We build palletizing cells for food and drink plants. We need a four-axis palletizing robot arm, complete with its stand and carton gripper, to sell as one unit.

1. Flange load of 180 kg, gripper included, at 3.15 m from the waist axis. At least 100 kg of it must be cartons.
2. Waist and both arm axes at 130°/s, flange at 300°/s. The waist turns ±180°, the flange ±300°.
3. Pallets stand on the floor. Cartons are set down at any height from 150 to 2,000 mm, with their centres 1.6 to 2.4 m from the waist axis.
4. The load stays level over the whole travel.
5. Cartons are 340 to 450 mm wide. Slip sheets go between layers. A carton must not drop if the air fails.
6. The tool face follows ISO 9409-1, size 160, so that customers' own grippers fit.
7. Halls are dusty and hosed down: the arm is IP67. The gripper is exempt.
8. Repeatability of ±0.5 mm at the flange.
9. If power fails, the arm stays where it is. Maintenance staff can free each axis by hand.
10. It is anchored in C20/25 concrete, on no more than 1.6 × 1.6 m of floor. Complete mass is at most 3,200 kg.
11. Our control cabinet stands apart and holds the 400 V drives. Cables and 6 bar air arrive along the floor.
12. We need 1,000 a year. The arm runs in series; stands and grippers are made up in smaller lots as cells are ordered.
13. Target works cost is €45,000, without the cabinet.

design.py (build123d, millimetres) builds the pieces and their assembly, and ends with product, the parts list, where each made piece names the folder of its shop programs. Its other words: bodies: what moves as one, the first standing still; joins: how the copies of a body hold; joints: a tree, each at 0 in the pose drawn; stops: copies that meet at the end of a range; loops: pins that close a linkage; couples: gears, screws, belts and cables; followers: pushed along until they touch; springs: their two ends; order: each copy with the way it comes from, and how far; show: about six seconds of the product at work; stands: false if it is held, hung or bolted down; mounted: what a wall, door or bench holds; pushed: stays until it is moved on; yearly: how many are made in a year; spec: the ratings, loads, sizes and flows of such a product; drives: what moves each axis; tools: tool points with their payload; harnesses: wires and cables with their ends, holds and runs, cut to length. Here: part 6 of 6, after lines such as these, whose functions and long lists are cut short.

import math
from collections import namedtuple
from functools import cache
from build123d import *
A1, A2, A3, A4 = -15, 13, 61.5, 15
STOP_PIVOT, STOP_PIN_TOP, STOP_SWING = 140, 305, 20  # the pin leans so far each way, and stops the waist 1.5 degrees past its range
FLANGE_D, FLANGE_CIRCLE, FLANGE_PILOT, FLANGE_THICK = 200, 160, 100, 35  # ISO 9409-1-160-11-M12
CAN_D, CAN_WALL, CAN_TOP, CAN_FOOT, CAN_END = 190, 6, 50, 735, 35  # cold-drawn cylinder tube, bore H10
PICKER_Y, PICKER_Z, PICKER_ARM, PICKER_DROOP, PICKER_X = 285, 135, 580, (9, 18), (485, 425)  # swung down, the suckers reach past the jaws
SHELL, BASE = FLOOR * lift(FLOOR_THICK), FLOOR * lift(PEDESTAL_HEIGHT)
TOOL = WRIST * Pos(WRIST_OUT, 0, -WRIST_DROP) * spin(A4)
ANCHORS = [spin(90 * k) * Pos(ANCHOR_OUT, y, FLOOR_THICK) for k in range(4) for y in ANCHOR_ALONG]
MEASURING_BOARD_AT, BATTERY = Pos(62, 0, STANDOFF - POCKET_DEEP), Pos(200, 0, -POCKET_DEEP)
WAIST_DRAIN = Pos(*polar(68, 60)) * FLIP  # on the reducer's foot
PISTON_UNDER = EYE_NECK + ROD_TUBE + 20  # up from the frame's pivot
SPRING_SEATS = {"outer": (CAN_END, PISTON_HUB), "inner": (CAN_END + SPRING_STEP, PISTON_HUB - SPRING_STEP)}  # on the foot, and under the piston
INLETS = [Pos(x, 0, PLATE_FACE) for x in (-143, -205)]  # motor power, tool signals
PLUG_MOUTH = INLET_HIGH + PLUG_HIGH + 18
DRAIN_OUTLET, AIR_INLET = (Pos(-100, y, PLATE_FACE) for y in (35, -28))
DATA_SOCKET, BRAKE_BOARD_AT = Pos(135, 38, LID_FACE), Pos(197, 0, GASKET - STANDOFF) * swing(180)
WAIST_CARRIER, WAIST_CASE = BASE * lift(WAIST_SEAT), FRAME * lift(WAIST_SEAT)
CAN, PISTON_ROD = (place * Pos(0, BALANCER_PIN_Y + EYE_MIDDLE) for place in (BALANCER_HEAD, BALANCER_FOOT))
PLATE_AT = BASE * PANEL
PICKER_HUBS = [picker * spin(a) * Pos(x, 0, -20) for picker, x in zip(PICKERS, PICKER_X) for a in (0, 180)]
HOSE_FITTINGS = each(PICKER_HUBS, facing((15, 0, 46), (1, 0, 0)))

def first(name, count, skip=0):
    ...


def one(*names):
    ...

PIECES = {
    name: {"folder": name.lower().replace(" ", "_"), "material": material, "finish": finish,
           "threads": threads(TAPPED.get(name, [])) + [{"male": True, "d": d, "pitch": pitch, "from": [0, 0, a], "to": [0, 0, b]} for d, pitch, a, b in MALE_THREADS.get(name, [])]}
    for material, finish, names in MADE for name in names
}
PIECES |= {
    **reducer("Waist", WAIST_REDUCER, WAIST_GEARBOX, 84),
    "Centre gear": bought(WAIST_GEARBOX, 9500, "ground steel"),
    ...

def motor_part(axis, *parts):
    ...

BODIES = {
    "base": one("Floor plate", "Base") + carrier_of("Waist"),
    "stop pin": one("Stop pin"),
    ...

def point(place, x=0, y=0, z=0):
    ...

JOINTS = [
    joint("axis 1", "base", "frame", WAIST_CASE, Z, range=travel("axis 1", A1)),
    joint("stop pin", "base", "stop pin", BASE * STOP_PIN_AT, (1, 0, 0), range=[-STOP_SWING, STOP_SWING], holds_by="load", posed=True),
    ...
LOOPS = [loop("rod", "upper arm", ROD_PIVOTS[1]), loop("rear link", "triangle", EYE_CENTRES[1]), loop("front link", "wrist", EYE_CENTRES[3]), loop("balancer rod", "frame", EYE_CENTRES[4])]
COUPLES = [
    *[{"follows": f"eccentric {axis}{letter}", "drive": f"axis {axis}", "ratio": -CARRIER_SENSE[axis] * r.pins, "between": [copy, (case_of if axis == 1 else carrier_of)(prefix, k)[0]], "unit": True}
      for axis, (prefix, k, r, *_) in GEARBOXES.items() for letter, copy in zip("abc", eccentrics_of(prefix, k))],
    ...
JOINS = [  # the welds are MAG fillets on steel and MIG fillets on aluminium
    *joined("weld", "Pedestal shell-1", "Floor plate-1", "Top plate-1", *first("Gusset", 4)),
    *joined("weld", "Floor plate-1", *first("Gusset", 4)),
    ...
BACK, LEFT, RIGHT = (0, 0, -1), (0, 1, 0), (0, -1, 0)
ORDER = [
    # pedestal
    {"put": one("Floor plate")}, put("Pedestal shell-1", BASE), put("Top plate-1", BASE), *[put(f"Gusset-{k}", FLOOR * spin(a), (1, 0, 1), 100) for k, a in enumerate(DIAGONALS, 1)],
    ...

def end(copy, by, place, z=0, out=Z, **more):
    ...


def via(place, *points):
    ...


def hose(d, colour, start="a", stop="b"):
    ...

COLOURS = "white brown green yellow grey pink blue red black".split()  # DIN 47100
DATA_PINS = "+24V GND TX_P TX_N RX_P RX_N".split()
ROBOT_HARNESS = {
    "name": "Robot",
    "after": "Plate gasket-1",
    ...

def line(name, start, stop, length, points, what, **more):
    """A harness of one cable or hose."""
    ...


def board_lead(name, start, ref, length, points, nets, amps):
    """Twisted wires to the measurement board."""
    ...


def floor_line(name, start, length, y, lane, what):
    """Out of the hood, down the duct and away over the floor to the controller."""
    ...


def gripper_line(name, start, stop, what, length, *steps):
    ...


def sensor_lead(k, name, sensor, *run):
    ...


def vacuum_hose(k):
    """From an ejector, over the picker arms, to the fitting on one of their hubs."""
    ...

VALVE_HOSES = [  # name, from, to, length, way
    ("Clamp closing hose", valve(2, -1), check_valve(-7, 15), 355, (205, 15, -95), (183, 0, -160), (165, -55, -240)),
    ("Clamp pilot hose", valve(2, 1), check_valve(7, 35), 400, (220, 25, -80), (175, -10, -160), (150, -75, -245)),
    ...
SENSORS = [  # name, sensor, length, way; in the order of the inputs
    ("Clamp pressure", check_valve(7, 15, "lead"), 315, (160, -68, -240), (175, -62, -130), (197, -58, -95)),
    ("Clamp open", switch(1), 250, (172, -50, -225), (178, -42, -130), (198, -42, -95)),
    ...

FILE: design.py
HARNESSES = [
    ROBOT_HARNESS,
    board_lead("Data lead", end("Data socket-1", "lead", PLATE_AT * DATA_SOCKET, -18, BACK), "J5", 270, [(135, 58, -35), (70, 68, -35), (0, 60, -30), (20, 48, -20)], zip(DATA_PINS, COLOURS), 0.2),
    board_lead("Battery lead", end("Backup battery-1", "lead", PLATE_AT * BATTERY * Pos(-19, -10), 11, (-1, 0, 0)), "J6", 150, [(160, -50, -60), (110, -52, -48)], (("BAT", "red"), ("GND", "black")), 0.01),
    line("Oil drain hose", end("Hose fitting-5", "fitting", WAIST_CARRIER * WAIST_DRAIN, 20), end("Drain outlet-1", "fitting", PLATE_AT * DRAIN_OUTLET, -18, BACK), 570,
         via(BASE, (0, 75, 130), (-150, 130, 110), (-330, 100, 137)), hose(8, "black"), after="Plate gasket-1"),
    floor_line("Motor floor cable", end("Inlet-1", "heavy-duty 26", PLATE_AT * INLETS[0], PLUG_MOUTH, drawn="Floor cable plug-1", amps=40, keyed="by coding pins"), 1745, 135, 0.5, {"kind": "black screened motor and brake cable", "d": 19, "from": "a", "to": "b"}),
    floor_line("Tool floor cable", end("Inlet-2", "heavy-duty 10", PLATE_AT * INLETS[1], PLUG_MOUTH, drawn="Floor cable plug-2", amps=10, keyed="by coding pins"), 1760, 195, 1.5, {"kind": "grey tool cable", "d": 15, "from": "a", "to": "b"}),
    floor_line("Data floor cable", end("Data socket-1", "mould", PLATE_AT * DATA_SOCKET, 60), 1820, -130, -1.5, {"kind": "6x0.25 screened cable", "d": 9, "from": "a", "to": "b"}),
    floor_line("Air line", end("Air inlet-1", "fitting", PLATE_AT * AIR_INLET, 36), 1680, 85, -0.5, hose(10, "black")),
    *[gripper_line(name, start, stop, hose(6, "blue"), *run) for name, start, stop, *run in VALVE_HOSES],
    *[sensor_lead(k, *row) for k, row in enumerate(SENSORS)],
    *[vacuum_hose(k) for k in range(4)],
]


def pose(a1, a2, a3, a4, seconds):
    return {"move": {"axis 1": a1 - A1, "axis 2": a2 - A2, "axis 3": a3 - A3, "axis 4": a4 - A4}, "seconds": seconds}


def servo(axis, rated, peak, speed):
    return {"joint": f"axis {axis}", "by": motor_part(axis, "stator", "rotor"), "rated": rated, "peak": peak, "speed": speed, "brake": True}


product = {
    "name": "Four-axis palletizing robot arm on a pedestal, with carton clamp gripper",
    "yearly": 1000,  # of the arm; an integrator builds pedestal and gripper in smaller lots
    "pieces": PIECES,
    "bodies": BODIES,
    "joins": JOINS,
    "joints": JOINTS,
    "loops": LOOPS,
    "couples": COUPLES,
    "stops": [{"joint": "stop pin", "at": lean, "between": one("Stop pin", "Base")} for lean in (-STOP_SWING, STOP_SWING)],
    "followers": [{"joint": "stop pin", "between": one("Stop pin", "Frame"), "pushed": True}],
    "springs": [{"copy": f"{which.capitalize()} spring-1", "from": ["balancer can", point(CAN, z=foot - CAN_FOOT)], "to": ["balancer rod", point(PISTON_ROD, z=PISTON_UNDER + head)]} for which, (foot, head) in SPRING_SEATS.items()],
    "drives": [  # motor torque x ratio x 0.85, or the reducer's rating where that is less
        servo(1, 3100, 7800, 130), servo(2, 3700, 10700, 130), servo(3, 3700, 10700, 130), servo(4, 480, 1370, 300),
        {"joint": "clamp", "by": one("Clamp cylinder", "Clamp cylinder rod"), "rated": 2720, "peak": 2720, "speed": 400},  # at a friction of 0.5 it bears 2.7 kN; 100 kg pull with 1.9 kN in the fastest swing
        {"joint": "pusher", "by": one("Pusher cylinder", "Pusher cylinder rod"), "rated": 105, "peak": 125, "speed": 400},  # behind the regulator, at 1 bar
        *[{"joint": f"picker {k}", "by": [f"Swing unit-{k}", f"Swing unit hub-{k}"], "rated": 10, "peak": 10, "speed": 120} for k in (1, 2)],
    ],
    "tools": [{"on": "Tool flange-1", "at": point(TOOL), "payload_kg": 100}],  # the flange is rated for 180 kg, of which the gripper takes 80
    "harnesses": HARNESSES,
    "order": ORDER,
    "show": [
        pose(-15, 45, 95, 15, 1), {"move": {"clamp": 180}, "seconds": 0.5}, pose(-15, 10, 20, 15, 1), pose(-110, 25, 15, 200, 1.4), pose(-110, 65, 70, 200, 1),
        {"move": {"clamp": 0, "pusher": 120}, "seconds": 0.5}, {"move": {"pusher": 0}, "seconds": 0.3}, pose(A1, A2, A3, A4, 1.5),
    ],
    "stands": False,
    "mounted": one("Floor plate") + first("Anchor", len(ANCHORS)),
    "spec": {
        "grams": 2780000, "volts": 400, "watts": 3200, "ip": 67, "mates": [["Tool flange-1", f"PCD {FLANGE_CIRCLE}"]],  # IP67 holds for the arm, not for the gripper
        "flows": [
            {"of": "air", "bar": 6, "in": point(PLATE_AT * AIR_INLET, z=34), "out": point(PLATE_AT * AIR_INLET, z=-16), "bore": 7},
            {"of": "air", "bar": 0.8, "in": point(PICKER_HUBS[0], z=PICKER_ARM + 10), "out": point(HOSE_FITTINGS[0], z=18), "bore": 4},  # vacuum, from a sucker through its arm
        ],
    },
}
